**Background**

Hand spinners and felters need wool opened and combed into a soft, aligned sheet, called a batt. Wide carding machines are heavy and take more fibre than many of them prepare at a time. A small wood workshop wants to offer a narrow, hand-cranked drum carder for the table top. The user feeds locks of wool with the left hand and cranks with the right.

**Goals**

- A full drum gives a batt at least 75 mm wide and 650 mm long, holding 20 g of wool.
- The collecting drum's surface runs 8 to 13 times as fast as the feeding drum's.
- The wire tips of the two drums pass no more than 0.5 mm apart, without any setting by the user.
- Normal carding takes no more than 30 N at the crank.
- The batt comes off in one piece.
- Tools for lifting the batt and cleaning the wires are stowed on the machine.
- Both drums can be taken out with hand tools to renew their wires.

**Constraints**

- Volume: 400 machines a year.
- Size: at most 550 mm long, 400 mm wide and 330 mm high, with crank and stowed tools.
- Mass: at most 7 kg, without whatever holds it to the table.
- Mounting: it must hold firmly on tables 18 to 40 mm thick without marking the top with holes, and the cranking hand must swing clear of the table.
- Strength: 30 N on the crank with the feeding drum jammed does no damage. The hand tools also take 30 N.
- Safety and dirt: fingers and loose fibre are kept out of the drive.
- Environment: indoors, in dry to damp room air, with wool grease, grit and dust.

**Design reasoning**

**What the batt asks of the drums**

The batt's length sets the large drum, the swift. Its cloth needs a bare lane where the batt can be parted. With 650 mm of wires and a 30 mm lane, the drum must measure at least 680/π = 216 mm over the backing. I take 254 mm, which is 276 over the wire tips. The wires then cover 764 mm round the drum and 84.5 mm across it, on cloth 100 wide.

The wires stand 11 mm high. They enclose 764 × 84.5 × 11 = 0.71 litre, so 20 g of wool packs to 28 g per litre.

The swift's axis is 153 above the table. The tips clear the table by 15 and reach 291.

The small feeding drum, the licker-in, measures 95 over its tips. A gear ratio of 4:1 makes the surface speed ratio 4 × 276/95 = 11.6.

**Turning two drums opposite ways, 186 mm apart**

At the nip both surfaces must move upward, the swift faster, so that it draws the fibre off the licker-in. The drums therefore turn opposite ways.

| Choice | Option | Result |
|---|---|---|
| Drive | One gear pair | Wheel 298 mm across; it would stand about 50 in front of the frame |
| | One idler | Two meshes turn both drums the same way |
| | Crossed belt | Right sense, and it slips in a jam, but it needs tensioning and rubs where it crosses |
| | **Two idlers** | Three meshes, right sense, largest gear 116 mm |
| Drum spacing | Sliding bearing blocks | Can be set close, but the user has to set them |
| | **Fixed seats** | Nothing to set; tolerances stay in the gap |
| Swift | Solid wood | 5.0 litres at 0.7 kg/litre = 3.5 kg; the machine would weigh about 8.3 kg |
| | **Tube with two ends** | 2.2 litres, 1.6 kg |

The train has 14, 29, 29 and 56 teeth of module 2. A pressure angle of 25° gives broad roots and no undercut on the pinion. Neighbouring gears differ in material: brass, acetal, nylon, acetal.

**The jam**

30 N at the 110 mm crank gives 3.3 N·m. On the pinion's 14 mm pitch radius that is 236 N at the teeth. With 9.5 mm of face and a form factor near 0.4, the idlers' roots see 236/(9.5 × 2 × 0.4) = 31 MPa.

The wheel passes 236 × 56 = 13.2 N·m to the licker-in through cross pins. In the licker-in's core the pin bears on two lengths of 13.6 mm at a mean radius of 13.2. That is 500 N each, or at least 500/(13.6 × 5) = 7 MPa, which is close to what beech takes across the grain. That leaves no margin, so the core is acetal like the wheel, which yields at about 60 MPa. Staples don't drive into acetal, so 20 screws hold its cloth. The core must be proved in a jam at 30 N before release.

**Keeping the nip without a setting**

Both bush seats of a side are cut in one set-up, 186 apart. A swift turned to 248 mm would leave 0.43 between the tips, close to the 0.5 allowed, so it is turned to 248.3. The tips then pass with 0.28 between them, near the middle of what is allowed, and the rows of the two cloths need no register.

Each shaft runs in four flanged plain bushes, two to a side. The left side alone holds it endwise, between its gear and an outside shim and circlip, with 0.4 mm of play. The right ends float, so the frame's width isn't critical.

**Across the 126 mm between the sides**

The gears and their case take 14.2 at the left. The swift follows after 1.5, is 103.5 wide, and ends 6.75 from the right side. The case closes round the two hubs with 0.5 mm of clearance. At the right, a disc on the licker-in keeps fibre off the bush.

**Getting the batt off**

A steel strip, 22 wide, floors the bare lane and clamps both cloth ends. It lies opposite the crank, so the hanging crank keeps it on top. An awl slides along it and lifts until the batt parts. Awl and brush are stowed in a holder on the left side.

**Holding it to the table**

Unclamped, friction holds about 6.4 × 9.81 × 0.3 = 19 N, less than the 30 N at the crank. Two clamps hook into the right side, which stands at the table's edge. The grip starts 29 mm outside that side, so the hand passes beyond the edge.

**Pieces for 400 machines a year**

That volume doesn't repay moulds, so the plastic pieces are cut from plate or bar.

| Piece | Material | Process and what it asks |
|---|---|---|
| Sides, tray, rear rail | Birch plywood 17, laminate-faced | Routed, edges drilled in a jig; tray and rail are one part |
| Swift ends | Plywood 15 | Routed; rim and bore in one set-up |
| Swift shell | Plywood tube | Turned outside and in the rebates |
| Swift hub | Aluminium 6061 | Turned, drilled, tapped |
| Seam strip | Stainless 304, 1.5 | Cut from sheet, countersunk, tumbled |
| Licker-in core | Acetal | Turned from bar, bored, slotted and drilled |
| Grip | Beech | Turned and bored |
| Shafts, idler studs | Free-cutting steel | Turned from bar, blackened |
| Crank arm | Mild steel rod 12.7 | Bent once, end flattened and broached |
| Wheel, rear idler / front idler / pinion | Acetal / nylon PA6 / brass | Turned and hobbed; hubs below the tooth roots |
| Gear case, its back, guard disc | ABS | Milled from plate; round inside corners |
| Tool holder | Acetal | Milled from plate |
| Grip collar, cap, awl handle | Acetal | Turned; flats milled on the awl handle |
| Awl spike | Stainless 420 | Turned, hardened |
| Brush handle and head, clamp jaws | Beech | Sawn, routed or drilled |
| Clamp hooks | Mild steel | Bent, threaded, zinc plated |

Card cloth, bushes, shims, circlips, spring pins, dowels, staples, screws, washers and wing nuts are bought.

**Building from the left side outwards**

1. Press the bushes into the sides. On the left side fit studs, case back, wheel, idlers and both pinned shafts, then the gear case.
2. Screw on tray and rail. Their dowels are glued in the boards and dry in the sides.
3. Glue the swift together and wind both cloths. Staple the swift's and screw down the licker-in's.
4. Slide the swift on and tighten its set screw. The licker-in goes on second, because its disc overlaps the swift's end.
5. Fit the right side, then shims and circlips outside the left.
6. Add the holder, crank and tools.

**Check against the brief**

| Target | Verdict |
|---|---|
| Batt 75 × 650 | Met: wires cover 84.5 × 764 |
| 20 g of wool | To be tested |
| Speed ratio 8 to 13 | Met: 11.6 |
| Tips at most 0.5 apart, no setting | Missed at the wide end: 0.28 as drawn, but runout, wood movement and bush play may take it from 0.4 of overlap to 1.0 of gap (estimate) |
| 30 N in carding | To be tested |
| Batt in one piece | To be tested |
| Tools stowed | Met: awl and brush sit in the holder |
| Drums removable | Met: crank and right side off, then licker-in, then swift |
| 550 × 400 × 330 | Met: 482 × 362 × 291 |
| 7 kg | About 6.4 kg by estimate; to be weighed |
| Tables 18 to 40, hand clear | Met: clamps take 15 to 50, and the grip starts 29 outside the side; their firm hold at 30 N is to be tested |
| 30 N in a jam | Gear teeth hold at 31 MPa, as the weakest, damp nylon, yields at about 40; the core's slot sees 7 MPa or more, and acetal yields at about 60; the core is to be tested |
| Tools at 30 N | Awl spike: 30 × 132/12.3 = 322 MPa, met in hardened steel, which yields above 1000; the brush's glued pad is to be tested |
| Drive closed | Met for fingers, with 0.5 mm gaps; fibre to be tested |
| Damp air, wool grease, grit, dust | Not shown: the plywood's movement is to be worked out, rust on the blackened steel and wear of the bushes to be tested |

There are three weak spots, of which I accept the first, as the brief asks for no more than 30 N in a jam. Nothing slips in a jam: at 60 N the idlers' roots reach 62 MPa, about where acetal yields and well past damp nylon's 40, so the user must turn back instead of forcing the crank. The fixed spacing can't be corrected if the nip comes out wide. Bush clearance is 0.15 as drawn, but may reach about 0.3 in the widest seat. The swift's diameter only centres the gap, so for these two the drums' runout and the bush play must come down before release, until the tips neither touch nor pass more than 0.5 apart. A beech core would rule that out: it moves up to 0.4% across the grain for each 1% of moisture, so a change of 5% shifts its radius by 33.5 × 0.4% × 5 = 0.67 mm. Acetal avoids this, but whether the plywood's movement leaves enough room has still to be worked out. The model doesn't have the smaller runout and bush play yet.

design.py (build123d, millimetres) builds the pieces and their assembly, and ends with product, the parts list, where each made piece names the folder of its shop programs. Its other words: bodies: what moves as one, the first standing still; joins: how the copies of a body hold; joints: a tree, each at 0 in the pose drawn; holds_by: the pair that keeps a setting, or hand, or load; stops: copies that meet at the end of a range; couples: gears, screws, belts and cables; order: each copy with the way it comes from, and how far; show: about six seconds of the product at work; comes_out: pulls right out; beside: lies by the product; in_place: wound, tied or threaded where it sits; yearly: how many are made in a year; spec: the ratings, loads, sizes and flows of such a product. Part 1 of 2:

FILE: design.py
"""Narrow hand-cranked drum carder, with its doffing awl, cleaning brush and two table clamps."""
from math import acos, asin, cos, degrees, radians, sin, tan

from build123d import *


# Frame: birch plywood that is sold faced with white laminate. Places on a side are (from the front, above the table).
BOARD, INSIDE = 17, 126
INNER, OUTER = INSIDE / 2, INSIDE / 2 + BOARD
SIDE_H, TOP_L = 184, 378
SIDE_L, HEEL_H = 482, 158  # the rear of the sides
NOSE_H, NOSE_SET_BACK = 94, 62  # the right side slopes back, out of the hand's way
FOOT_R, CORNER_R = 4, 12
TRAY_L, TRAY_Z = 117, 54.5
RAIL_Y, RAIL_Z = 460, 33  # a second such board stands upright, 26 behind the swift's wires, and ties the sides
EDGE_SCREWS, EDGE_DOWELS = (20, 58.5, 97), (39, 78)  # along the edge of either board
DOWEL_D, DOWEL_L, DOWEL_IN, DOWEL_ROOM, DOWEL_CHAMFER, FLUTES, FLUTE_R = 6, 30, 10, 1, 1, 12, 0.4
CLAMPS, CLAMP_D = [(180, 30), (390, 30)], 8.5  # the crank side is clamped at the table's edge, where the hand swings clear

# Wood screws (diameter, length), and for each diameter its pilot and clearance hole
FRAME_SCREW, CASE_SCREW, HOLDER_SCREW = (4, 40), (3.5, 25), (3.5, 25)
DISC_SCREW, BRUSH_SCREW, BACK_SCREW = (3, 20), (3, 30), (2.5, 10)
HUB_SCREW, STRIP_SCREW = (3.5, 16), (2.5, 16)
CLOTH_SCREW = (2.5, 16)
PILOT = {2.5: 1.8, 3: 2.1, 3.5: 2.5, 4: 2.8}
CLEAR = {2.5: 3, 3: 3.4, 3.5: 4, 4: 4.5}
EDGE_PILOT_L, DISC_PILOT_L, CLOTH_PILOT_L, CASE_PILOT_L, STRIP_PILOT_L = 25, 18, 14, 10, 11
M6, M6_CLEAR, M6_SINK_D, M6_HEAD_D = 6, 6.6, 13.5, 13.4  # for ISO 10642

# Shafts: half-inch bright bar, with turned journals in stock 12 x 14 x 9 bushes, one pressed into each face of a side.
# The left side alone holds them endwise, between gear and circlip; at the right they float.
SHAFT_D, SHAFT_HOLE, JOURNAL_D, SHAFT_CHAMFER = 12.7, 12.8, 11.85, 0.8  # the journals leave room for the bushes to close in their tight seats
BUSH_BORE, BUSH_D, BUSH_L, BUSH_FLANGE_D, BUSH_FLANGE_T, BUSH_LEAD, BUSH_SEAT = 12, 14, 9, 20, 1, 0.5, 13.9
SHIM_BORE, SHIM_D, SHIM_T = 12.06, 18, 1  # DIN 988; packed from rings of 0.1 to 1 outside the frame, to set the end play
CLIP_T, CLIP_BACK, CLIP_LUG, CLIP_LUG_W, CLIP_GAP, CLIP_HOLE = 1, 1.8, 3.3, 3.4, 3.3, 1.7  # DIN 471, 12 x 1
GROOVE_D, GROOVE_W = 11.5, 1.1  # for DIN 471
END_PLAY = 0.4
GEAR_X = BUSH_FLANGE_T + END_PLAY / 2 - INNER
SHIM_X = -OUTER - BUSH_FLANGE_T - SHIM_T
CLIP_X = SHIM_X - END_PLAY / 2
SHAFT_START, JOURNAL_X = CLIP_X - 4, INNER - 2
LICKER_PIN, PINION_PIN, COLLAR_PIN = (5, 40), (4, 20), (3, 18)  # spring pins ISO 8752 (diameter, length)
PIN_FORM = {3: (0.6, 0.6, 0.36), 4: (0.8, 0.75, 0.48), 5: (1, 1, 0.6)}  # wall, taper and slit
SLOT_WIDER, SLOT_LONGER, WHEEL_SLOT, LICKER_SLOT = 0.6, 5, 6, 9  # than the pin, whose free ends spring open, and the depths

# Gears: pinion, two idlers and wheel in line, 4:1, each of another material than its neighbour.
# At 25 degrees the teeth have broad roots and the pinion no undercut
MODULE, PRESSURE_ANGLE, BACKLASH, GEAR_W = 2, 25, 0.2, 9.5
PINION_TEETH, IDLER_TEETH, WHEEL_TEETH = 14, 29, 56
BOSS_D, BOSS_L = 20, 1  # runs on the bush's flange
PINION_L, HUB_D, WHEEL_L = 24, 22, 18  # with their hubs
IDLER_W, IDLER_BORE, IDLER_PLAY = 10, 12, 0.1
STUD_D, STUD_L, STUD_FLANGE_D, STUD_FLANGE_T, STUD_CHAMFER = 11.85, 10.2, 25, 1.8, 0.5
STUD_SHANK_D, STUD_SHANK_L, STUD_SEAT_L = 12, 9.5, 10
STUD_SCREW_L, STUD_TAP_L, STUD_DRILL_L = 20, 14, 17
AXIS_Z, LICKER_Y = 153, 101
IDLER_Y = [LICKER_Y + MODULE * (WHEEL_TEETH + k * IDLER_TEETH) / 2 for k in (1, 3)]
SWIFT_Y = IDLER_Y[1] + MODULE * (IDLER_TEETH + PINION_TEETH) / 2
AXES = [(LICKER_Y, AXIS_Z), (SWIFT_Y, AXIS_Z)]
STUDS = [(y, AXIS_Z) for y in IDLER_Y]

# Gear case
CASE_T, CASE_EDGE = 12.7, 1
CASE_FLOOR, BACK_T, CASE_SCREW_SUNK = 2, 1.5, 1.5
CASE_FRONT, CASE_FOOT, CASE_PEAK = 39, 64, 272
CASE_HEEL, CASE_WAIST, CASE_REAR, CASE_TAIL = 135, 175, 313.5, 35.5
CASE_RADII = (4, 40, 60, 35, 35, 40, 20)  # from the front foot, over the peak and round the tail
TOOTH_ROOM, HUB_ROOM, POCKET_R = 1, 0.5, 7
GEAR_ROOMS = [(at, MODULE * (teeth / 2 + 1) + TOOTH_ROOM) for at, teeth in zip(AXES + STUDS, (WHEEL_TEETH, PINION_TEETH, IDLER_TEETH, IDLER_TEETH))]
CASE_SCREWS = [(56, 80), (120, 80), (215, 127), (280, 129)]
BACK_SCREWS = [(54, 205), (110, 219)]
BACK_HOLES = [(AXES, BUSH_FLANGE_D + 2 * HUB_ROOM), (STUDS, STUD_FLANGE_D + 2 * HUB_ROOM)]

# Drums. Their spacing is fixed, and leaves 0.28 between the wires' tips.
SWIFT_D, SWIFT_W, SWIFT_EDGE, SWIFT_X = 248.3, 103.5, 1.5, 4.5
SHELL_BORE, REBATE_D, GLUE_LINE, END_T, END_SUNK, END_HOLE = 218, 222, 0.1, 15, 9, HUB_D + 0.1
HUB_X = SWIFT_X + SWIFT_W / 2 - END_SUNK
HUB_FLANGE_D, HUB_FLANGE_T, HUB_BOSS_D, HUB_L, HUB_SPIGOT_L = 56, 3, 30, 13, 10
HUB_SCREWS = [(22 * cos(radians(a)), 22 * sin(radians(a))) for a in (60, 180, 300)]
SET_SCREW_L, SET_SCREW_AT, FLAT_R, FLAT_L = 10, 8, 5.5, 10
DISC_D, DISC_T, DISC_EDGE = 132, 3, 1  # keeps fibre off the right bush
DISC_HOLE = 26  # round the circlip and its pliers
DISC_SCREWS = [(22 * cos(radians(a)), 22 * sin(radians(a))) for a in (90, 210, 330)]
LICKER_D, LICKER_W, LICKER_X = 67, 101.5, GEAR_X + WHEEL_L
DISC_X = LICKER_X + LICKER_W
LICKER_PINS = [(LICKER_X - WHEEL_SLOT / 2, 0), (LICKER_X + LICKER_SLOT - WHEEL_SLOT / 2, 90)]  # place and angle
PINION_PIN_AT = PINION_L - 5  # inside the swift's left end

# Card cloth, 46 points a square inch. Angles: 0 rear, 90 up.
CLOTH_W, BACKING, SEAM_GAP = 100, 3, 0.5
ROWS, ROW_PITCH, WIRE_PITCH, TWILL = 25, 3.5, 4, 3
WIRE_H, WIRE_T, KNEE_H, KNEE_BACK, TIP_AHEAD = 11, 0.5, 5, 1, 2
SWIFT_SEAM, SWIFT_LANE = 0, 27  # the awl parts the batt in this lane, which the hanging crank keeps on top
STRIP_W, STRIP_T, STRIP_R, STRIP_SUNK = 22, 1.52, 2, 0.6
STRIP_SCREWS = [(x, y) for x in (-6.5, 6.5) for y in (-40, 0, 40)]  # a row through each end of the cloth, beside the awl's path
LICKER_SEAM, LICKER_LANE = 226, 9
STAPLE_CROWN, STAPLE_LEG, STAPLE_T, STAPLE_W = 11.4, 10, 0.6, 0.75
MARGIN, SWIFT_STAPLES = 4, 44
CLOTH_EDGE = CLOTH_W / 2 - MARGIN
SEAM_OFFSET, SEAM_PLACES = 2.8, (-CLOTH_EDGE, -5 * ROW_PITCH, ROW_PITCH, 7 * ROW_PITCH, CLOTH_EDGE)  # in rows whose wires stand clear of the heads
# The licker-in's cloth is screwed on (angle, place): along its edges, clear of the pin's slot and the disc's screws, and along both ends
CLOTH_SCREWS = [(LICKER_SEAM + 60 * k, way * CLOTH_EDGE) for way in (-1, 1) for k in range(1, 6)]
CLOTH_SCREWS += [(LICKER_SEAM + way * degrees(SEAM_OFFSET / (LICKER_D / 2 + BACKING)), z) for way in (-1, 1) for z in SEAM_PLACES]

# Crank and grip. The arm's flattened end sits on a square of the shaft, under a screw.
ROD_D, CRANK_X, CRANK_DROOP = 12.7, 94, 6
CRANK_R = 110
CRANK_BEND_R = 19  # wide enough to bend cold, so it runs on into the collar
EYE_T, EYE_W, EYE_L, EYE_END, EYE_RUN = 0.4 * ROD_D, 1.96 * ROD_D, 26, 12, 1.2 * ROD_D
EYE_X = CRANK_X - ROD_D / 2
SQUARE, SQUARE_PLAY, SQUARE_L = 8, 0.05, 4.5
CRANK_SCREW, CRANK_WASHER, SHAFT_TAP_L, SHAFT_DRILL_L = (5, 12), (5.3, 15, 1), 13, 16
ARM_TAP_L, ARM_DRILL_L, CAP_SCREW_L = 14, 17, 16
COLLAR_X, COLLAR_D, COLLAR_T = 107, 32, 1.5
COLLAR_HUB_D, COLLAR_L, COLLAR_BORE, COLLAR_MOUTH_D, COLLAR_MOUTH_L, COLLAR_PIN_AT = 20, 16, 13, 16, 6, 11.5
GRIP_L, GRIP_LIP_R, GRIP_LIP_L, GRIP_END_R = 102, 17.5, 3, 16
GRIP_NECK, GRIP_WAIST, GRIP_BELLY = (13.4, 14), (15.2, 41), (17.5, 80)  # radius, place
GRIP_BORE, GRIP_RECESS_D, GRIP_RECESS_L, GRIP_PLAY = 13.5, 20.5, 15, 0.5
GRIP_X = COLLAR_X + COLLAR_T + GRIP_PLAY
CAP_X = GRIP_X + GRIP_L + GRIP_PLAY
CAP_D, CAP_L, CAP_CHAMFER = 33, 10, 4
CAP_SOCKET_D, CAP_SOCKET = 12.8, 5

# Table clamps, for tops 15 to 50 thick: a hook in the side draws a jaw up under the table
HOOK_D, HOOK_L, HOOK_REACH, HOOK_BEND_R, HOOK_THREAD, HOOK_THREAD_L = 7.938, 120, 35, 12, 8, 60
JAW_HEEL, JAW_W, JAW_T, JAW_AT = 15, 24, 22, 65
CLAMP_WASHER = (8.4, 24, 2)  # ISO 7093
WING_SPAN, WING_H, WING_T, WING_BOSS = 39, 20, 2.8, (16, 13, 10)  # DIN 315 M8
CLAMPS_Y = (506, 564)  # they lie behind the carder until it is put to work

# Tool holder, awl and brush
HOLDER_TOP, HOLDER_H, HOLDER_OUT, HOLDER_WALL = 175, 16, 31, 4.5
HOLDER_EAR, HOLDER_CHEEK, HOLDER_Y, HOLDER_R = 11, 9, (172, 274), 3.5
HOLDER_SCREWS = [(y, HOLDER_TOP - HOLDER_H / 2) for y in (181, 265)]
AWL_Y, AWL_OUT, AWL_HOLE, BRUSH_Y = 196, 4.5, 5.5, 237
AWL_L, AWL_FOOT_R, AWL_FOOT_L, AWL_FLATS = 103, 10, 4, 30
AWL_NECK, AWL_SWELL, AWL_BELLY, AWL_SHOULDER, AWL_CROWN = (8.5, 15), (10.7, 33), (16.2, 67), (13.3, 95), (5, AWL_L)  # radius, place
SPIKE_D, SPIKE_L, SPIKE_IN, SPIKE_POINT, SPIKE_TIP, SPIKE_CHAMFER, AWL_BORE, KNURL_L = 5, 160, 28, 12, 0.6, 0.5, 4.9, 12
HANDLE_W, HANDLE_T, HANDLE_DOWN, HANDLE_UP, HANDLE_R, HANDLE_PLAY = 25.5, 16, 131, 48, 2, 0.5
HEAD_ROOM, RELIEF_R = 1, 3.5  # the head hangs clear of the holder; a relief keeps the shoulder square
HEAD_L, HEAD_W, HEAD_T, HEAD_EDGE, HEAD_TILT, HEAD_DROP = 66, 45, 16, 4, 26, 3
BRUSH_SCREWS, BRUSH_PILOT_L = (19, 34), 15
PAD_L, PAD_W, PAD_T = 58, 40, 1.5
TUFTS, TUFT_PITCH, TUFT_H, TUFT_T = 8, 7.4, 14, 2
TUFT_ROWS, TUFT_ROW_PITCH, TUFT_SHIFT = 7, 5, -0.6

BASE = (Align.CENTER, Align.CENTER, Align.MIN)
BELOW = (Align.CENTER, Align.CENTER, Align.MAX)
FLIP = Rot(180, 0, 0)


def spread(count, pitch):
    return [pitch * (k - (count - 1) / 2) for k in range(count)]


def screw_hole(screw, sunk=0):
    CounterSinkHole(CLEAR[screw[0]] / 2, screw[0] + sunk, counter_sink_angle=90)


def sunk_m6_hole():
    CounterSinkHole(M6_CLEAR / 2, M6_SINK_D / 2, counter_sink_angle=90)


def tapped_hole(d, pitch, thread_l, drill_l):
    CounterBoreHole((d - pitch) / 2, d / 2, thread_l, drill_l)


def cross_hole(d, at, angle=0):
    with Locations(Pos(at) * Rot(0, 0, angle) * Rot(0, 90, 0)):
        Cylinder(d / 2, 2 * HUB_D, mode=Mode.SUBTRACT)


def pin_slot(z, angle=0):
    with BuildSketch(Plane.XY.offset(z)) as slot:
        SlotOverall(LICKER_PIN[1] + SLOT_LONGER, LICKER_PIN[0] + SLOT_WIDER, rotation=angle)
    return slot.sketch


# ---- Frame

def on_both_boards(places):
    return [(s, TRAY_Z) for s in places] + [(RAIL_Y, RAIL_Z + s) for s in places]


FRAME_SCREWS, DOWELS = on_both_boards(EDGE_SCREWS), on_both_boards(EDGE_DOWELS)


def side_outline(left):
    front = [(0, SIDE_H)] if left else [(NOSE_SET_BACK, SIDE_H), (0, NOSE_H)]
    corners = [(0, 0), (SIDE_L, 0), (SIDE_L, HEEL_H), (TOP_L, SIDE_H), *front]
    with BuildSketch() as outline:
        Polygon(*corners, align=None)
        fillet(outline.vertices().group_by(Axis.Y)[0], FOOT_R)
        fillet([v for v in outline.vertices() if v.Y > FOOT_R + 1], CORNER_R)
    return outline.sketch


def make_side(left):
    outer, inner = (FLIP, Pos(0, 0, BOARD)) if left else (Pos(0, 0, BOARD), FLIP)
    on = lambda face, places: Locations(*[Pos(*at) * face for at in places])
    with BuildPart() as side:
        extrude(side_outline(left), BOARD)
        with Locations(*AXES):
            Hole(BUSH_SEAT / 2)
        with on(outer, FRAME_SCREWS):
            screw_hole(FRAME_SCREW)
        with on(inner, DOWELS):
            Hole(DOWEL_D / 2, DOWEL_IN + DOWEL_ROOM)
        if left:
            with on(inner, STUDS):
                Hole(STUD_SHANK_D / 2, STUD_SEAT_L)
            with on(outer, STUDS):
                sunk_m6_hole()
            with on(outer, CASE_SCREWS):
                screw_hole(CASE_SCREW, CASE_SCREW_SUNK)
            with Locations(*HOLDER_SCREWS):
                Hole(PILOT[HOLDER_SCREW[0]] / 2)
        else:
            with Locations(*CLAMPS):
                Hole(CLAMP_D / 2)
    return side.part


def make_left_side():
    return make_side(left=True)


def make_right_side():
    return make_side(left=False)


EDGE_HOLES = [(EDGE_SCREWS, PILOT[FRAME_SCREW[0]], EDGE_PILOT_L), (EDGE_DOWELS, DOWEL_D, DOWEL_L - DOWEL_IN + DOWEL_ROOM)]


def make_tray():
    """The rear rail is the same board."""
    with BuildPart() as board:
        Box(INSIDE, TRAY_L, BOARD, align=(Align.CENTER, Align.MIN, Align.CENTER))
        for places, d, depth in EDGE_HOLES:
            with Locations(*[Location((way * INNER, y, 0), (0, way * 90, 0)) for way in (-1, 1) for y in places]):
                Hole(d / 2, depth)
    return board.part


def make_clamp_hook():
    with BuildPart() as hook:
        with BuildLine(Plane.XZ):
            FilletPolyline((0, -HOOK_L), (0, 0), (HOOK_REACH, 0), radius=HOOK_BEND_R)
        with BuildSketch(Plane.XY.offset(-HOOK_L)):
            Circle(HOOK_D / 2)
        sweep()
    return hook.part


def make_clamp_jaw():
    with BuildPart() as jaw:
        with Locations(((HOOK_REACH - JAW_HEEL) / 2, 0)):
            Box(HOOK_REACH + JAW_HEEL, JAW_W, JAW_T, align=BELOW)
        Hole(CLAMP_D / 2)
    return jaw.part


# ---- Drive

def gear_outline(teeth):
    """Involute teeth, the first of them on +X."""
    pitch = MODULE * teeth / 2
    base, root, tip = pitch * cos(radians(PRESSURE_ANGLE)), pitch - 1.25 * MODULE, pitch + MODULE
    involute = lambda r: degrees(tan(acos(base / r)) - acos(base / r))
    half = lambda r: 90 / teeth - degrees(BACKLASH / 2 / pitch) + involute(pitch) - involute(max(r, base))
    at = lambda r, angle: Vector(r, 0).rotate(Axis.Z, angle)
    foot, middle = root + 0.3 * MODULE, 180 / teeth
    with BuildLine() as tooth:
        for way in (-1, 1):
            flank = Spline(*[at(r, way * half(r)) for r in (foot, (foot + pitch) / 2, pitch, (pitch + tip) / 2, tip)])
            TangentArc(at(root, way * middle), flank @ 0, tangent=at(1, way * (middle - 90)))
        ThreePointArc(at(tip, -half(tip)), at(tip, 0), at(tip, half(tip)))
    with BuildSketch() as outline:
        make_face([place * edge for place in PolarLocations(0, teeth) for edge in tooth.edges()])
    return outline.sketch


def make_pinion():
    with BuildPart() as pinion:
        extrude(Pos(0, 0, BOSS_L) * gear_outline(PINION_TEETH), GEAR_W)
        Cylinder(BOSS_D / 2, BOSS_L, align=BASE)
        with Locations((0, 0, BOSS_L)):
            Cylinder(HUB_D / 2, PINION_L - BOSS_L, align=BASE)  # it carries the swift's left end
        Hole(SHAFT_HOLE / 2)
        cross_hole(PINION_PIN[0], (0, 0, PINION_PIN_AT))
    return pinion.part


def make_idler():
    with BuildPart() as idler:
        extrude(gear_outline(IDLER_TEETH), IDLER_W)
        Hole(IDLER_BORE / 2)
    return idler.part


def make_idler_stud():
    """A screw from outside draws its flange against the left side."""
    with BuildPart() as stud:
        Cylinder(STUD_D / 2, STUD_FLANGE_T + STUD_L, align=BASE)
        Cylinder(STUD_SHANK_D / 2, STUD_SHANK_L, align=BELOW)
        chamfer([stud.edges().sort_by(Axis.Z)[k] for k in (0, -1)], STUD_CHAMFER)
        Cylinder(STUD_FLANGE_D / 2, STUD_FLANGE_T, align=BASE)
        with Locations(Pos(0, 0, -STUD_SHANK_L) * FLIP):
            tapped_hole(M6, 1, STUD_TAP_L, STUD_DRILL_L)
    return stud.part


def make_wheel():
    with BuildPart() as wheel:
        extrude(Pos(0, 0, BOSS_L) * gear_outline(WHEEL_TEETH), GEAR_W)
        Cylinder(BOSS_D / 2, BOSS_L, align=BASE)
        with Locations((0, 0, BOSS_L)):
            Cylinder(LICKER_D / 2, WHEEL_L - BOSS_L, align=BASE)  # the hub is the collar beside the licker-in
        Hole(SHAFT_HOLE / 2)
        extrude(pin_slot(WHEEL_L), -WHEEL_SLOT, mode=Mode.SUBTRACT)
    return wheel.part


def case_outline():
    top, bottom = AXIS_Z + CASE_TAIL, AXIS_Z - CASE_TAIL
    corners = [(CASE_FRONT, CASE_FOOT), (CASE_FRONT, CASE_PEAK), (CASE_WAIST, top), (CASE_REAR, top),
               (CASE_REAR, bottom), (CASE_WAIST, bottom), (CASE_HEEL, CASE_FOOT)]
    with BuildSketch() as outline:
        Polygon(*corners[::-1], align=None)
        for corner, radius in zip(corners, CASE_RADII):
            fillet(outline.vertices().sort_by_distance((*corner, 0))[0], radius)
    return outline.sketch


def case_pocket():
    with BuildSketch() as pocket:
        for at, radius in GEAR_ROOMS:
            with Locations(at):
                Circle(radius)
        fillet([v for v in pocket.vertices() if abs(v.Y - AXIS_Z) > 1], POCKET_R)
    return pocket.sketch


def make_gear_case():
    with BuildPart() as case:
        extrude(case_outline(), CASE_T)
        chamfer(case.edges().group_by(Axis.Z)[-1], CASE_EDGE)
        extrude(case_pocket(), CASE_T - CASE_FLOOR, mode=Mode.SUBTRACT)
        for at, hub in zip(AXES, (LICKER_D, HUB_D)):
            with Locations(at):
                Hole(hub / 2 + HUB_ROOM)
        with Locations(*[Pos(*at) * FLIP for at in CASE_SCREWS]):
            Hole(PILOT[CASE_SCREW[0]] / 2, CASE_PILOT_L)
        with Locations(*[Pos(*at) * FLIP for at in BACK_SCREWS]):
            Hole(PILOT[BACK_SCREW[0]] / 2, CASE_PILOT_L)
    return case.part


def make_case_back():
    """Shuts the case, which stands higher than the left side."""
    with BuildPart() as back:
        extrude(case_outline(), BACK_T)
        for places, d in (*BACK_HOLES, (CASE_SCREWS, CLEAR[CASE_SCREW[0]])):
            with Locations(*places):
                Hole(d / 2)
        with Locations(*[Pos(*at) * FLIP for at in BACK_SCREWS]):
            screw_hole(BACK_SCREW)
    return back.part

def turned_shaft(shoulder, end, grooves):
    """Journals from the left end to the gear, and from the shoulder to the right end."""
    with BuildPart() as shaft:
        with Locations((0, 0, SHAFT_START)):
            Cylinder(JOURNAL_D / 2, end - SHAFT_START, align=BASE)
        chamfer(shaft.edges().filter_by(GeomType.CIRCLE), SHAFT_CHAMFER)
        with Locations((0, 0, -JOURNAL_X)):
            Cylinder(SHAFT_D / 2, JOURNAL_X + shoulder, align=BASE)
        with BuildSketch(*[Plane.XY.offset(x) for x in grooves]):
            Circle(SHAFT_D / 2)
            Circle(GROOVE_D / 2, mode=Mode.SUBTRACT)
        extrude(amount=GROOVE_W, mode=Mode.SUBTRACT)
    return shaft.part

def make_crank_shaft():
    """The swift's shaft."""
    end = EYE_X + SQUARE_L
    with BuildPart() as shaft:
        add(turned_shaft(JOURNAL_X, end, [CLIP_X - GROOVE_W]))
        with BuildSketch(Plane.XY.offset(EYE_X)):
            Circle(SHAFT_D / 2)
            Rectangle(SQUARE - SQUARE_PLAY, SQUARE - SQUARE_PLAY, mode=Mode.SUBTRACT)
        extrude(amount=SQUARE_L, mode=Mode.SUBTRACT)
        with Locations((0, 0, end)):
            tapped_hole(CRANK_SCREW[0], 0.8, SHAFT_TAP_L, SHAFT_DRILL_L)
        with Locations((FLAT_R, 0, HUB_X + SET_SCREW_AT)):
            Box(SHAFT_D, SHAFT_D, FLAT_L, align=(Align.MIN, Align.CENTER, Align.CENTER), mode=Mode.SUBTRACT)
        cross_hole(PINION_PIN[0], (0, 0, GEAR_X + PINION_PIN_AT), 90)
    return shaft.part


def make_crank_arm():
    """One rod is the arm and the grip's spindle."""
    end, neck = CAP_X + CAP_SOCKET, EYE_END - EYE_L
    with BuildPart() as arm:
        with BuildLine(Plane.XZ):
            FilletPolyline((neck - EYE_RUN, CRANK_X), (-CRANK_R, CRANK_X), (-CRANK_R, end), radius=CRANK_BEND_R)
        with BuildSketch(Plane.YZ.offset(neck - EYE_RUN)) as rod, Locations((0, CRANK_X)):
            Circle(ROD_D / 2)
        sweep()
        with BuildSketch(Plane.YZ.offset(neck)) as eye, Locations((0, EYE_X + EYE_T / 2)):
            Rectangle(EYE_W, EYE_T)
        extrude(amount=EYE_L)
        loft([rod.sketch, eye.sketch])
        with Locations((0, 0, EYE_X)):
            Box(SQUARE, SQUARE, EYE_T, align=BASE, mode=Mode.SUBTRACT)
        cross_hole(COLLAR_PIN[0], (-CRANK_R, 0, COLLAR_X + COLLAR_PIN_AT), 90)
        with Locations((-CRANK_R, 0, end)):
            tapped_hole(M6, 1, ARM_TAP_L, ARM_DRILL_L)
    return arm.part


def make_grip_collar():
    """It is pinned to the straight of the rod; its mouth clears the bend."""
    with BuildPart() as collar:
        Cylinder(COLLAR_D / 2, COLLAR_T, align=BASE)
        Cylinder(COLLAR_HUB_D / 2, COLLAR_L, align=BASE)
        with Locations(FLIP):
            CounterBoreHole(COLLAR_BORE / 2, COLLAR_MOUTH_D / 2, COLLAR_MOUTH_L)
        cross_hole(COLLAR_PIN[0], (0, 0, COLLAR_PIN_AT), 90)
    return collar.part


def grip_profile():
    """The outside from the inner end to the outer, as (radius, place)."""
    with BuildLine() as line:
        Line((GRIP_LIP_R, 0), (GRIP_LIP_R, GRIP_LIP_L))
        cove = TangentArc(GRIP_NECK, (GRIP_LIP_R, GRIP_LIP_L), tangent=(-0.06, -1))
        swell = TangentArc(GRIP_NECK, GRIP_WAIST, tangent=-(cove % 0))
        belly = TangentArc(GRIP_WAIST, GRIP_BELLY, tangent=swell % 1)
        TangentArc(GRIP_BELLY, (GRIP_END_R, GRIP_L), tangent=belly % 1)
    return line.line


def make_grip():
    with BuildPart() as grip:
        with BuildSketch(Plane.XZ):
            with BuildLine():
                add(grip_profile())
                Polyline((GRIP_LIP_R, 0), (0, 0), (0, GRIP_L), (GRIP_END_R, GRIP_L))
            make_face()
        revolve(axis=Axis.Z)
        with Locations(FLIP):
            CounterBoreHole(GRIP_BORE / 2, GRIP_RECESS_D / 2, GRIP_RECESS_L)
    return grip.part


def make_grip_cap():
    with BuildPart() as cap:
        Cylinder(CAP_D / 2, CAP_L, align=BASE)
        chamfer(cap.edges().sort_by(Axis.Z)[-1], CAP_CHAMFER)
        Cylinder(CAP_SOCKET_D / 2, CAP_SOCKET, align=BASE, mode=Mode.SUBTRACT)
        with Locations((0, 0, CAP_L)):
            sunk_m6_hole()
    return cap.part


# ---- Drums

def radial(radius, angle, z):
    """A place on a drum: Z points outward, X runs round the drum."""
    return Rot(0, 0, angle) * Location(Plane((radius, 0, z), x_dir=(0, 1, 0), z_dir=(1, 0, 0)))


def make_swift_end():
    with BuildPart() as end:
        Cylinder(REBATE_D / 2 - GLUE_LINE, END_T, align=BELOW)
        Hole(END_HOLE / 2)
        with Locations(*HUB_SCREWS):
            Hole(PILOT[HUB_SCREW[0]] / 2)
    return end.part


def make_swift_shell():
    """Turned true from moulded plywood tube; the ends are let into it."""
    with BuildPart() as shell:
        Cylinder(SWIFT_D / 2, SWIFT_W)
        fillet(shell.edges().filter_by(GeomType.CIRCLE), SWIFT_EDGE)
        Hole(SHELL_BORE / 2)
        for face, depth in ((Pos(0, 0, -SWIFT_W / 2) * FLIP, END_T), (Pos(0, 0, SWIFT_W / 2), END_T + END_SUNK)):
            with Locations(face):
                Hole(REBATE_D / 2, depth)
        with Locations(radial(SWIFT_D / 2, SWIFT_SEAM, 0)), Locations(*STRIP_SCREWS):
            Hole(PILOT[STRIP_SCREW[0]] / 2, STRIP_PILOT_L)
    return shell.part


def make_swift_hub():
    """It drives the swift and sets its place on the shaft."""
    with BuildPart() as hub:
        Cylinder(HUB_FLANGE_D / 2, HUB_FLANGE_T, align=BASE)
        Cylinder(HUB_BOSS_D / 2, HUB_L, align=BASE)
        Cylinder(HUB_D / 2, HUB_SPIGOT_L, align=BELOW)
        Hole(SHAFT_HOLE / 2)
        with Locations(*[(*at, HUB_FLANGE_T) for at in HUB_SCREWS]):
            screw_hole(HUB_SCREW)
        with Locations(radial(HUB_BOSS_D / 2, 0, SET_SCREW_AT)):
            Hole(M6 / 2, HUB_BOSS_D / 2)
    return hub.part


def make_seam_strip():
    """It clamps the ends of the swift's cloth, and the awl slides on it."""
    with BuildPart() as strip:
        with BuildSketch():
            RectangleRounded(STRIP_W, CLOTH_W, STRIP_R)
        extrude(amount=STRIP_T)
        with Locations(*[(*at, STRIP_T) for at in STRIP_SCREWS]):
            screw_hole(STRIP_SCREW)
    return strip.part


def make_licker_body():
    with BuildPart() as body:
        Cylinder(LICKER_D / 2, LICKER_W, align=BASE)
        Hole(SHAFT_HOLE / 2)
        extrude(pin_slot(0, LICKER_PINS[1][1]), LICKER_SLOT, mode=Mode.SUBTRACT)
        with Locations(*[(*at, LICKER_W) for at in DISC_SCREWS]):
            Hole(PILOT[DISC_SCREW[0]] / 2, DISC_PILOT_L)
        with Locations(*[radial(LICKER_D / 2, angle, CLOTH_W / 2 + z) for angle, z in CLOTH_SCREWS]):
            Hole(PILOT[CLOTH_SCREW[0]] / 2, CLOTH_PILOT_L)
    return body.part


def make_licker_shaft():
    with BuildPart() as shaft:
        add(turned_shaft(DISC_X - 1, OUTER, [CLIP_X - GROOVE_W, DISC_X]))
        for x, angle in LICKER_PINS:
            cross_hole(LICKER_PIN[0], (0, 0, x), angle)
    return shaft.part


def make_guard_disc():
    with BuildPart() as disc:
        Cylinder(DISC_D / 2, DISC_T, align=BASE)
        chamfer(disc.edges().sort_by(Axis.Z)[-1], DISC_EDGE)
        Hole(DISC_HOLE / 2)
        with Locations(*[(*at, DISC_T) for at in DISC_SCREWS]):
            screw_hole(DISC_SCREW)
    return disc.part


# ---- Tools and their holder

def holder_outline():
    """Origin: on the side's outer face, at the middle of the brush's slot."""
    slot = HANDLE_T + 2 * HANDLE_PLAY
    out = (Align.MAX, Align.CENTER)
    with BuildSketch() as outline:
        with Locations((0, sum(HOLDER_Y) / 2 - BRUSH_Y)):
            Rectangle(HOLDER_EAR, HOLDER_Y[1] - HOLDER_Y[0], align=out)
        Rectangle(HOLDER_OUT, slot + 2 * HOLDER_CHEEK, align=out)
        Rectangle(HOLDER_OUT - HOLDER_WALL, slot, align=out, mode=Mode.SUBTRACT)
        fillet([v for v in outline.vertices() if v.X < -1], HOLDER_R)
    return outline.sketch


def make_tool_holder():
    with BuildPart() as holder:
        extrude(holder_outline(), HOLDER_H / 2, both=True)
        with Locations((-AWL_OUT, AWL_Y - BRUSH_Y)):
            Hole(AWL_HOLE / 2)
        with Locations(*[Location((-HOLDER_EAR, y - BRUSH_Y, 0), (0, -90, 0)) for y, _ in HOLDER_SCREWS]):
            screw_hole(HOLDER_SCREW)
    return holder.part


def awl_profile():
    """The outside from the foot to the crown, as (radius, place)."""
    with BuildLine() as line:
        Line((AWL_FOOT_R, 0), (AWL_FOOT_R, AWL_FOOT_L))
        neck = ThreePointArc((AWL_FOOT_R, AWL_FOOT_L), AWL_NECK, AWL_SWELL)
        swell = TangentArc(AWL_SWELL, AWL_BELLY, tangent=neck % 1)
        belly = TangentArc(AWL_BELLY, AWL_SHOULDER, tangent=swell % 1)
        TangentArc(AWL_SHOULDER, AWL_CROWN, tangent=belly % 1)
    return line.line


def make_awl_handle():
    with BuildPart() as handle:
        with BuildSketch(Plane.XZ):
            with BuildLine():
                add(awl_profile())
                Polyline((AWL_FOOT_R, 0), (0, 0), (0, AWL_L), AWL_CROWN)
            make_face()
        revolve(axis=Axis.Z)
        Box(AWL_FLATS, AWL_FLATS, AWL_L, align=BASE, mode=Mode.INTERSECT)  # four flats for the fingers
        Cylinder(AWL_BORE / 2, SPIKE_IN, align=BASE, mode=Mode.SUBTRACT)
    return handle.part


def make_awl_spike():
    with BuildPart() as spike:
        Cylinder(SPIKE_D / 2, SPIKE_L - SPIKE_POINT, align=BELOW)
        chamfer(spike.edges().sort_by(Axis.Z)[-1], SPIKE_CHAMFER)
        with Locations((0, 0, -SPIKE_L)):
            Cone(SPIKE_TIP / 2, SPIKE_D / 2, SPIKE_POINT, align=BASE)
    return spike.part


# The brush's origin is the tip of its handle's shoulder, which rests on the holder's outer wall.
HEAD_PLACE = Rot(0, 0, 90 - HEAD_TILT) * Rot(-90, 0, 0) * Pos(-HEAD_DROP, 0, 0)


def handle_outline():
    left = HEAD_ROOM + HOLDER_WALL + HANDLE_PLAY
    right, slope = left + HANDLE_W, tan(radians(HEAD_TILT))
    with BuildSketch() as outline:
        Polygon((left, -HANDLE_DOWN), (right, -HANDLE_DOWN), (right, HANDLE_UP), (HANDLE_UP * slope, HANDLE_UP), (0, 0), (left, 0), align=None)
        with Locations((left, -RELIEF_R)):
            Circle(RELIEF_R, mode=Mode.SUBTRACT)
        fillet(outline.vertices().group_by(Axis.Y)[0], 3 * HANDLE_R)
    return outline.sketch


def make_brush_handle():
    with BuildPart() as handle:
        extrude(handle_outline(), HANDLE_T / 2, both=True)
        fillet([e for e in handle.edges() if abs(e.center().Z) > 1], HANDLE_R)
        with Locations(*[HEAD_PLACE * Pos(s, 0) for s in BRUSH_SCREWS]):
            Hole(PILOT[BRUSH_SCREW[0]] / 2, BRUSH_PILOT_L)
    return handle.part


def make_brush_head():
    with BuildPart() as head:
        Box(HEAD_L, HEAD_W, HEAD_T, align=(Align.MIN, Align.CENTER, Align.MIN))
        chamfer(head.edges().filter_by(Axis.Y).group_by(Axis.Z)[-1], HEAD_EDGE)
        with Locations(*[(s, 0, HEAD_T) for s in BRUSH_SCREWS]):
            screw_hole(BRUSH_SCREW)
    return head.part


# ---- Bought parts

TUFT_PLACES = [(x + shift, y) for x in spread(TUFTS, TUFT_PITCH) for shift, y in zip(spread(TUFT_ROWS, TUFT_SHIFT), spread(TUFT_ROWS, TUFT_ROW_PITCH))]


def make_backing(drum_d, seam):
    with BuildPart() as backing:
        Cylinder(drum_d / 2 + BACKING, CLOTH_W)
        Hole(drum_d / 2)
        with Locations(*[(0, 0, z) for z in spread(ROWS, ROW_PITCH)]):
            Cylinder(drum_d / 2 + WIRE_T, WIRE_T, mode=Mode.SUBTRACT)  # the crowns bed into its back
        with Locations(radial(drum_d / 2, seam, 0)):
            Box(SEAM_GAP, CLOTH_W, 3 * BACKING, mode=Mode.SUBTRACT)
    return backing.part


def wire_shape(root, height, thick, lean):
    """One wire with its knee, as (height, ahead) round its outline."""
    path = [(-root, 0), (0, 0), (KNEE_H, -lean * KNEE_BACK), (height, lean * TIP_AHEAD)]
    return [(h, a - thick / 2) for h, a in path] + [(h, a + thick / 2) for h, a in path[::-1]]


def make_wires(drum_d, seam, lane, lean):
    """The wires of a cloth, in staggered rows, pointing the way the drum turns."""
    r = drum_d / 2 + BACKING
    step = degrees(WIRE_PITCH / r)
    count = int((360 - degrees((lane + WIRE_PITCH) / r)) / step) + 1
    with BuildPart() as row:
        with BuildSketch():
            Circle(drum_d / 2 + WIRE_T)  # one strip for the crowns of a row
            with PolarLocations(r, count, 180 - step * (count - 1) / 2, step * count):
                Polygon(*wire_shape(BACKING - WIRE_T / 2, WIRE_H, WIRE_T, lean), align=None)
            Circle(drum_d / 2, mode=Mode.SUBTRACT)
            Rectangle(r, lane, align=(Align.MIN, Align.CENTER), mode=Mode.SUBTRACT)
        extrude(amount=WIRE_T)
    places = [Pos(0, 0, z - WIRE_T / 2) * Rot(0, 0, seam + step * (k % TWILL - 1) / TWILL) for k, z in enumerate(spread(ROWS, ROW_PITCH))]
    return Part([place * row.solid() for place in places])


def make_brush_wires():
    with BuildPart() as tuft:
        with BuildSketch(Plane.XZ):
            Polygon(*[(a, h) for h, a in wire_shape(PAD_T, TUFT_H, TUFT_T, -1)], align=None)
        extrude(amount=TUFT_T / 2, both=True)
    return Part([Pos(*at) * tuft.solid() for at in TUFT_PLACES])


def make_brush_pad():
    with BuildPart() as pad:
        Box(PAD_L, PAD_W, PAD_T, align=BELOW)
        with Locations(*TUFT_PLACES):
            Box(TUFT_T, TUFT_T, PAD_T, align=BELOW, mode=Mode.SUBTRACT)
    return pad.part


def make_staple():
    top = (Align.CENTER, Align.MAX)
    with BuildPart() as staple:
        with BuildSketch(Plane.XZ):
            with Locations((0, STAPLE_T)):
                Rectangle(STAPLE_CROWN, STAPLE_LEG, align=top)
            Rectangle(STAPLE_CROWN - 2 * STAPLE_T, STAPLE_LEG, align=top, mode=Mode.SUBTRACT)
        extrude(amount=STAPLE_W / 2, both=True)
    return staple.part


def make_screw(d, length, head_d=None):
    """A countersunk screw: a wood screw with its point, or with head_d a machine screw."""
    head = (head_d or 2 * d) / 2
    tip = [(d / 2, -length)] if head_d else [(d / 2, 1.2 * d - length), (0.15, -length)]
    with BuildPart() as screw:
        with BuildSketch(Plane.XZ):
            Polygon((0, 0), (head, 0), (d / 2, d / 2 - head), *tip, (0, -length), align=None)
        revolve(axis=Axis.Z)
        with BuildSketch():
            if head_d:
                RegularPolygon(d / 3, 6, major_radius=False)
            else:
                Rectangle(d, d / 5)
                Rectangle(d / 5, d)
        extrude(amount=-d / 3, mode=Mode.SUBTRACT)
    return screw.part


def key_socket(af, z, depth):
    with BuildSketch(Plane.XY.offset(z)) as socket:
        RegularPolygon(af / 2, 6, major_radius=False)
    extrude(socket.sketch, -depth, mode=Mode.SUBTRACT)


def make_button_screw(d, length):
    with BuildPart() as screw:
        with BuildSketch(Plane.XZ):
            with BuildLine():
                rest = Polyline((0.38 * d, 0.55 * d), (0, 0.55 * d), (0, -length), (d / 2, -length), (d / 2, 0), (0.95 * d, 0), (0.95 * d, 0.08 * d))
                RadiusArc(rest @ 0, rest @ 1, d)
            make_face()
        revolve(axis=Axis.Z)
        key_socket(0.6 * d, 0.55 * d, 0.4 * d)
    return screw.part


def make_set_screw(d, length):
    with BuildPart() as screw:
        Cylinder(d / 2, length, align=BELOW)
        chamfer(screw.edges().sort_by(Axis.Z)[0], d / 10)
        key_socket(d / 2, 0, d / 2)
    return screw.part


def make_wing_nut():
    seat, nose, high = WING_BOSS
    with BuildPart() as nut:
        for way in (-1, 1):
            with BuildSketch(Plane.XZ):
                with Locations((way * (WING_SPAN / 2 - 0.3 * WING_H), 0.7 * WING_H)):
                    Circle(0.3 * WING_H)
                with Locations((way * 0.38 * nose, high / 2)):
                    Circle(0.36 * high)
                make_hull()
            extrude(amount=WING_T / 2, both=True)
        Cone(seat / 2, nose / 2, high, align=BASE)
        Hole(HOOK_THREAD / 2)
    return nut.part


def make_washer(bore, d, thick):
    with BuildPart() as washer:
        Cylinder(d / 2, thick, align=BASE)
        Hole(bore / 2)
    return washer.part


def make_circlip():
    inner, aside = GROOVE_D / 2, (CLIP_GAP + CLIP_LUG_W) / 2
    down = (Align.CENTER, Align.MAX)
    with BuildPart() as ring:
        with BuildSketch():
            with Locations((0, 0.2 * CLIP_BACK)):
                Circle(inner + 0.8 * CLIP_BACK)
            Rectangle(CLIP_GAP + 2 * CLIP_LUG_W, inner + CLIP_LUG, align=down)
            Circle(inner + CLIP_LUG, mode=Mode.INTERSECT)
            Circle(inner, mode=Mode.SUBTRACT)
            Rectangle(CLIP_GAP, GROOVE_D, align=down, mode=Mode.SUBTRACT)
            with Locations(*[(way * aside, -inner - CLIP_HOLE / 2) for way in (-1, 1)]):
                Circle(CLIP_HOLE / 2, mode=Mode.SUBTRACT)
        extrude(amount=CLIP_T)
    return ring.part


def make_bush():
    with BuildPart() as bush:
        Cylinder(BUSH_D / 2, BUSH_L - BUSH_FLANGE_T, align=BELOW)
        chamfer(bush.edges().sort_by(Axis.Z)[0], BUSH_LEAD)
        Cylinder(BUSH_FLANGE_D / 2, BUSH_FLANGE_T, align=BASE)
        with Locations((0, 0, BUSH_FLANGE_T)):
            CounterSinkHole(BUSH_BORE / 2, BUSH_BORE / 2 + 0.3, counter_sink_angle=90)
    return bush.part


def make_dowel():
    with BuildPart() as dowel:
        Cylinder(DOWEL_D / 2, DOWEL_L)
        chamfer(dowel.edges().filter_by(GeomType.CIRCLE), DOWEL_CHAMFER)
        with PolarLocations(DOWEL_D / 2, FLUTES, 180 / FLUTES):
            Hole(FLUTE_R)
    return dowel.part


def make_spring_pin(d, length):
    wall, taper, slit = PIN_FORM[d]
    with BuildPart() as pin:
        with Locations((0, 0, -length / 2)):
            Cylinder(d / 2, length)
            chamfer(pin.edges().filter_by(GeomType.CIRCLE), taper, wall / 2)
            Cylinder(d / 2 - wall, length, mode=Mode.SUBTRACT)
        with Locations((0, -d / 2, -length / 2)):
            Box(slit, d, length, mode=Mode.SUBTRACT)
    return pin.part


# ---- Places

def across(x, at=(0, 0), turn=0):
    """Z runs across the machine to the right, X to the rear and Y up, before the turn."""
    return Location(Plane.YZ) * Pos(*at, x) * Rot(0, 0, turn)


def margin_staples(drum_d, seam, count, first=0):
    return [radial(drum_d / 2 + BACKING, seam + 360 * k / count, way * (CLOTH_W / 2 - MARGIN)) for way in (-1, 1) for k in range(first, count)]

IDLER_RATIO, RATIO = PINION_TEETH / IDLER_TEETH, PINION_TEETH / WHEEL_TEETH

IDLER_X = STUD_FLANGE_T + IDLER_PLAY - INNER
SWIFT = across(0, AXES[1], CRANK_DROOP)
LICKER = across(0, AXES[0], -CRANK_DROOP * RATIO)
GRIP = SWIFT * Pos(-CRANK_R, 0)
SWIFT_CLOTH, LICKER_CLOTH = SWIFT * Pos(0, 0, SWIFT_X), LICKER * Pos(0, 0, LICKER_X + CLOTH_W / 2)
HUB = SWIFT * Pos(0, 0, HUB_X)
STRIP = SWIFT_CLOTH * radial(SWIFT_D / 2 + BACKING - STRIP_SUNK, SWIFT_SEAM, 0)
AWL = Pos(-OUTER - AWL_OUT, AWL_Y, SIDE_H)
BRUSH = Pos(-OUTER - HOLDER_OUT - HEAD_ROOM, BRUSH_Y, HOLDER_TOP) * Location(Plane.XZ)
HEAD = BRUSH * HEAD_PLACE
PAD = HEAD * Pos(HEAD_L / 2, 0, HEAD_T + PAD_T)
HOOKS = [Pos(HOOK_L / 2, y, JAW_W / 2) * Rot(0, 90, 90) for y in CLAMPS_Y]
HOOK_DOWN = Rot(0, 0, -degrees(asin((JAW_W - HOOK_D) / 2 / HOOK_REACH)))
swift_staples = [SWIFT_CLOTH * place for place in margin_staples(SWIFT_D, SWIFT_SEAM, SWIFT_STAPLES, first=1)]
cloth_screws = [LICKER_CLOTH * radial(LICKER_D / 2 + BACKING + 0.3, angle, z) for angle, z in CLOTH_SCREWS]
set_screw = HUB * radial(FLAT_R + SET_SCREW_L, 0, SET_SCREW_AT)
licker_pins = [LICKER * radial(LICKER_PIN[1] / 2, angle, x) for x, angle in LICKER_PINS]
pinion_pin = SWIFT * radial(PINION_PIN[1] / 2, 90, GEAR_X + PINION_PIN_AT)
collar_pin = GRIP * radial(COLLAR_PIN[1] / 2, 90, COLLAR_X + COLLAR_PIN_AT)

if __name__ == "__main__":
    tray, swift_end, idler, stud = make_tray(), make_swift_end(), make_idler(), make_idler_stud()
    hook, jaw, wing_nut, clamp_washer = make_clamp_hook(), make_clamp_jaw(), make_wing_nut(), make_washer(*CLAMP_WASHER)
    bush, shim, circlip, dowel, staple = make_bush(), make_washer(SHIM_BORE, SHIM_D, SHIM_T), make_circlip(), make_dowel(), make_staple()
    frame_screw, case_screw, holder_screw = make_screw(*FRAME_SCREW), make_screw(*CASE_SCREW), make_screw(*HOLDER_SCREW)
    disc_screw, brush_screw, back_screw = make_screw(*DISC_SCREW), make_screw(*BRUSH_SCREW), make_screw(*BACK_SCREW)
    hub_screw, strip_screw, stud_screw = make_screw(*HUB_SCREW), make_screw(*STRIP_SCREW), make_screw(M6, STUD_SCREW_L, M6_HEAD_D)
    licker_pin, cloth_screw = make_spring_pin(*LICKER_PIN), make_screw(*CLOTH_SCREW)
    assembly = Compound(children=[
        across(-OUTER) * make_left_side(),  # Left side-1
        across(INNER) * make_right_side(),  # Right side-1
        Pos(0, 0, TRAY_Z) * tray,  # Tray-1
        Pos(0, RAIL_Y, RAIL_Z) * Rot(90, 0, 0) * tray,  # Rear rail-1
        *[across(OUTER, at) * frame_screw for at in FRAME_SCREWS],  # Frame screw
        *[across(-OUTER, at) * FLIP * frame_screw for at in FRAME_SCREWS],  # Frame screw
        *[across(way * (INNER + DOWEL_IN - DOWEL_L / 2), at) * dowel for way in (1, -1) for at in DOWELS],  # Dowel
        *[across(x, at) * bush for x in (-INNER, OUTER) for at in AXES],  # Bush
        *[across(x, at) * FLIP * bush for x in (-OUTER, INNER) for at in AXES],  # Bush
        *[across(SHIM_X, at) * shim for at in AXES],  # Shim
        *[shaft * Pos(0, 0, x) * circlip for shaft, x in ((SWIFT, CLIP_X - CLIP_T), (LICKER, CLIP_X - CLIP_T), (LICKER, DISC_X))],  # Circlip
        *[across(-INNER, at) * stud for at in STUDS],  # Idler stud
        *[across(-OUTER, at) * FLIP * stud_screw for at in STUDS],  # Stud screw
        across(IDLER_X, STUDS[0], CRANK_DROOP * IDLER_RATIO) * idler,  # Front idler-1
        across(IDLER_X, STUDS[1], -CRANK_DROOP * IDLER_RATIO) * idler,  # Rear idler-1
        across(-INNER) * make_case_back(),  # Case back-1
        across(BACK_T - INNER) * make_gear_case(),  # Gear case-1
        *[across(CASE_SCREW_SUNK - OUTER, at) * FLIP * case_screw for at in CASE_SCREWS],  # Case screw
        *[across(-INNER, at) * FLIP * back_screw for at in BACK_SCREWS],  # Back screw
        SWIFT * make_crank_shaft(),  # Crank shaft-1
        SWIFT * Pos(0, 0, GEAR_X) * Rot(0, 0, 90) * make_pinion(),  # Pinion-1
        pinion_pin * make_spring_pin(*PINION_PIN),  # Pinion pin-1
        HUB * swift_end,  # Swift end-1
        SWIFT_CLOTH * Pos(0, 0, -SWIFT_W / 2) * FLIP * swift_end,  # Swift end-2
        SWIFT_CLOTH * make_swift_shell(),  # Swift shell-1
        HUB * make_swift_hub(),  # Swift hub-1
        *[HUB * Pos(*at, HUB_FLANGE_T) * hub_screw for at in HUB_SCREWS],  # Hub screw
        set_screw * make_set_screw(M6, SET_SCREW_L),  # Set screw-1
        SWIFT_CLOTH * make_backing(SWIFT_D, SWIFT_SEAM),  # Swift cloth-1
        SWIFT_CLOTH * make_wires(SWIFT_D, SWIFT_SEAM, SWIFT_LANE, -1),  # Swift wires-1
        *[place * staple for place in swift_staples],  # Swift staple
        STRIP * make_seam_strip(),  # Seam strip-1
        *[STRIP * Pos(*at, STRIP_T) * strip_screw for at in STRIP_SCREWS],  # Strip screw
        SWIFT * make_crank_arm(),  # Crank arm-1
        SWIFT * Pos(0, 0, EYE_X + EYE_T) * make_washer(*CRANK_WASHER),  # Crank washer-1
        SWIFT * Pos(0, 0, EYE_X + EYE_T + CRANK_WASHER[2]) * make_button_screw(*CRANK_SCREW),  # Crank screw-1
        GRIP * Pos(0, 0, COLLAR_X) * make_grip_collar(),  # Grip collar-1
        collar_pin * make_spring_pin(*COLLAR_PIN),  # Collar pin-1
        GRIP * Pos(0, 0, GRIP_X) * make_grip(),  # Grip-1
        GRIP * Pos(0, 0, CAP_X) * make_grip_cap(),  # Grip cap-1
        GRIP * Pos(0, 0, CAP_X + CAP_L) * make_screw(M6, CAP_SCREW_L, M6_HEAD_D),  # Cap screw-1
        LICKER * make_licker_shaft(),  # Licker shaft-1
        *[place * licker_pin for place in licker_pins],  # Licker pin
        LICKER * Pos(0, 0, GEAR_X) * make_wheel(),  # Wheel-1
        LICKER * Pos(0, 0, LICKER_X) * make_licker_body(),  # Licker body-1
        LICKER * Pos(0, 0, DISC_X) * make_guard_disc(),  # Guard disc-1
        *[LICKER * Pos(*at, DISC_X + DISC_T) * disc_screw for at in DISC_SCREWS],  # Disc screw
        LICKER_CLOTH * make_backing(LICKER_D, LICKER_SEAM),  # Licker cloth-1
        LICKER_CLOTH * make_wires(LICKER_D, LICKER_SEAM, LICKER_LANE, 1),  # Licker wires-1
        *[place * cloth_screw for place in cloth_screws],  # Cloth screw
        Pos(-OUTER, BRUSH_Y, HOLDER_TOP - HOLDER_H / 2) * make_tool_holder(),  # Tool holder-1
        *[across(-OUTER - HOLDER_EAR, at) * FLIP * holder_screw for at in HOLDER_SCREWS],  # Holder screw
        AWL * make_awl_handle(),  # Awl handle-1
        AWL * Pos(0, 0, SPIKE_IN) * make_awl_spike(),  # Awl spike-1
        BRUSH * make_brush_handle(),  # Brush handle-1
        HEAD * make_brush_head(),  # Brush head-1
        *[HEAD * Pos(s, 0, HEAD_T) * brush_screw for s in BRUSH_SCREWS],  # Brush screw
        PAD * make_brush_pad(),  # Brush pad-1
        PAD * make_brush_wires(),  # Brush wires-1
        *[place * HOOK_DOWN * hook for place in HOOKS],  # Clamp hook
        *[place * Pos(0, 0, -JAW_AT) * jaw for place in HOOKS],  # Clamp jaw
        *[place * Pos(0, 0, -JAW_AT - JAW_T) * FLIP * clamp_washer for place in HOOKS],  # Clamp washer
        *[place * Pos(0, 0, -JAW_AT - JAW_T - CLAMP_WASHER[2]) * FLIP * wing_nut for place in HOOKS],  # Wing nut
    ])


def copies(name, last, first=1):
    return [f"{name}-{k}" for k in range(first, last + 1)]


def made(name, material, finish, like=None):
    return {name: {"folder": (like or name).lower().replace(" ", "_"), "material": material, "finish": finish}}


def bought(name, what, material, finish, grams, **more):
    return {name: {"bought": what, "material": material, "finish": finish, "grams": grams, **more}}


def wood_screw(name, size):
    return {name: {"bought": "WOOD {}x{}".format(*size)}}


def spring_pin(name, size, shear, grams):
    return bought(name, "slotted spring pin ISO 8752 {} x {}, heavy duty, {} kN".format(*size, shear), "spring steel", "oiled spring steel", grams)


def card_cloth(backing, wires, what, colour, grams):
    # The backing is plies of cotton faced with rubber
    return {backing: {"bought": what, "material": "rubber NR", "finish": colour, "grams": grams[0]},
            wires: {"bought": what, "material": "spring steel", "finish": "nickel", "grams": grams[1]}}


def put(*names, way=(0, 0, 1), travel=30):
    return {"put": list(names), "from": list(way), "travel": travel}


def driven_in(name, places):
    return [put(f"{name}-{k + 1}", way=place.z_axis.direction) for k, place in enumerate(places)]


LEFT, RIGHT = (-1, 0, 0), (1, 0, 0)
STAPLE = {"bought": "staple 53/10, crown 11.4 x leg 10, fine wire", "material": "zinc steel", "finish": "zinc steel", "grams": 0.1}
swift_cloth = ["Swift cloth-1", "Swift wires-1"]
licker_cloth = ["Licker cloth-1", "Licker wires-1"]
brush_pad = ["Brush pad-1", "Brush wires-1"]
n = len(FRAME_SCREWS)
dowels = {"Tray-1": ["Dowel-1", "Dowel-2", "Dowel-5", "Dowel-6"], "Rear rail-1": ["Dowel-3", "Dowel-4", "Dowel-7", "Dowel-8"]}
bushes = {"Left side-1": ["Bush-1", "Bush-2", "Bush-5", "Bush-6"], "Right side-1": ["Bush-3", "Bush-4", "Bush-7", "Bush-8"]}
clamps = [[f"{name}-{k}" for name in ("Clamp hook", "Clamp jaw", "Clamp washer", "Wing nut")] for k in (1, 2)]


def from_both_ways(four):
    return [put(*four[:2], way=RIGHT), put(*four[2:], way=LEFT)]


product = {
    "name": "Drum carder",
    "yearly": 400,
    "pieces": {
        **made("Left side", "plywood", "plywood"),
        **made("Right side", "plywood", "plywood"),
        **made("Tray", "plywood", "#e6e5de plastic"),
        **made("Rear rail", "plywood", "#e6e5de plastic", like="Tray"),
        **made("Gear case", "ABS", "black plastic"),
        **made("Case back", "ABS", "black plastic"),
        **made("Pinion", "brass C360", "brass"),
        **made("Rear idler", "acetal (POM)", "white plastic"),
        **made("Front idler", "PA6", "black plastic"),
        **made("Idler stud", "free-cutting steel 11SMnPb30", "blackened steel"),
        **made("Wheel", "acetal (POM)", "white plastic"),
        **made("Crank shaft", "free-cutting steel 11SMnPb30", "blackened steel"),
        **made("Crank arm", "mild steel S235", "blackened steel"),
        **made("Grip collar", "acetal (POM)", "black plastic"),
        **made("Grip", "beech", "beech"),
        **made("Grip cap", "acetal (POM)", "black plastic"),
        **made("Swift end", "plywood", "plywood"),
        **made("Swift shell", "plywood", "plywood"),
        **made("Swift hub", "aluminium 6061-T6", "aluminium"),
        **made("Seam strip", "stainless steel 304", "stainless steel"),
        **made("Licker body", "acetal (POM)", "white plastic"),
        **made("Licker shaft", "free-cutting steel 11SMnPb30", "blackened steel"),
        **made("Guard disc", "ABS", "black plastic"),
        **made("Tool holder", "acetal (POM)", "black plastic"),
        **made("Awl handle", "acetal (POM)", "black plastic"),
        **made("Awl spike", "stainless steel 420", "stainless steel"),
        **made("Brush handle", "beech", "beech"),
        **made("Brush head", "beech", "beech"),
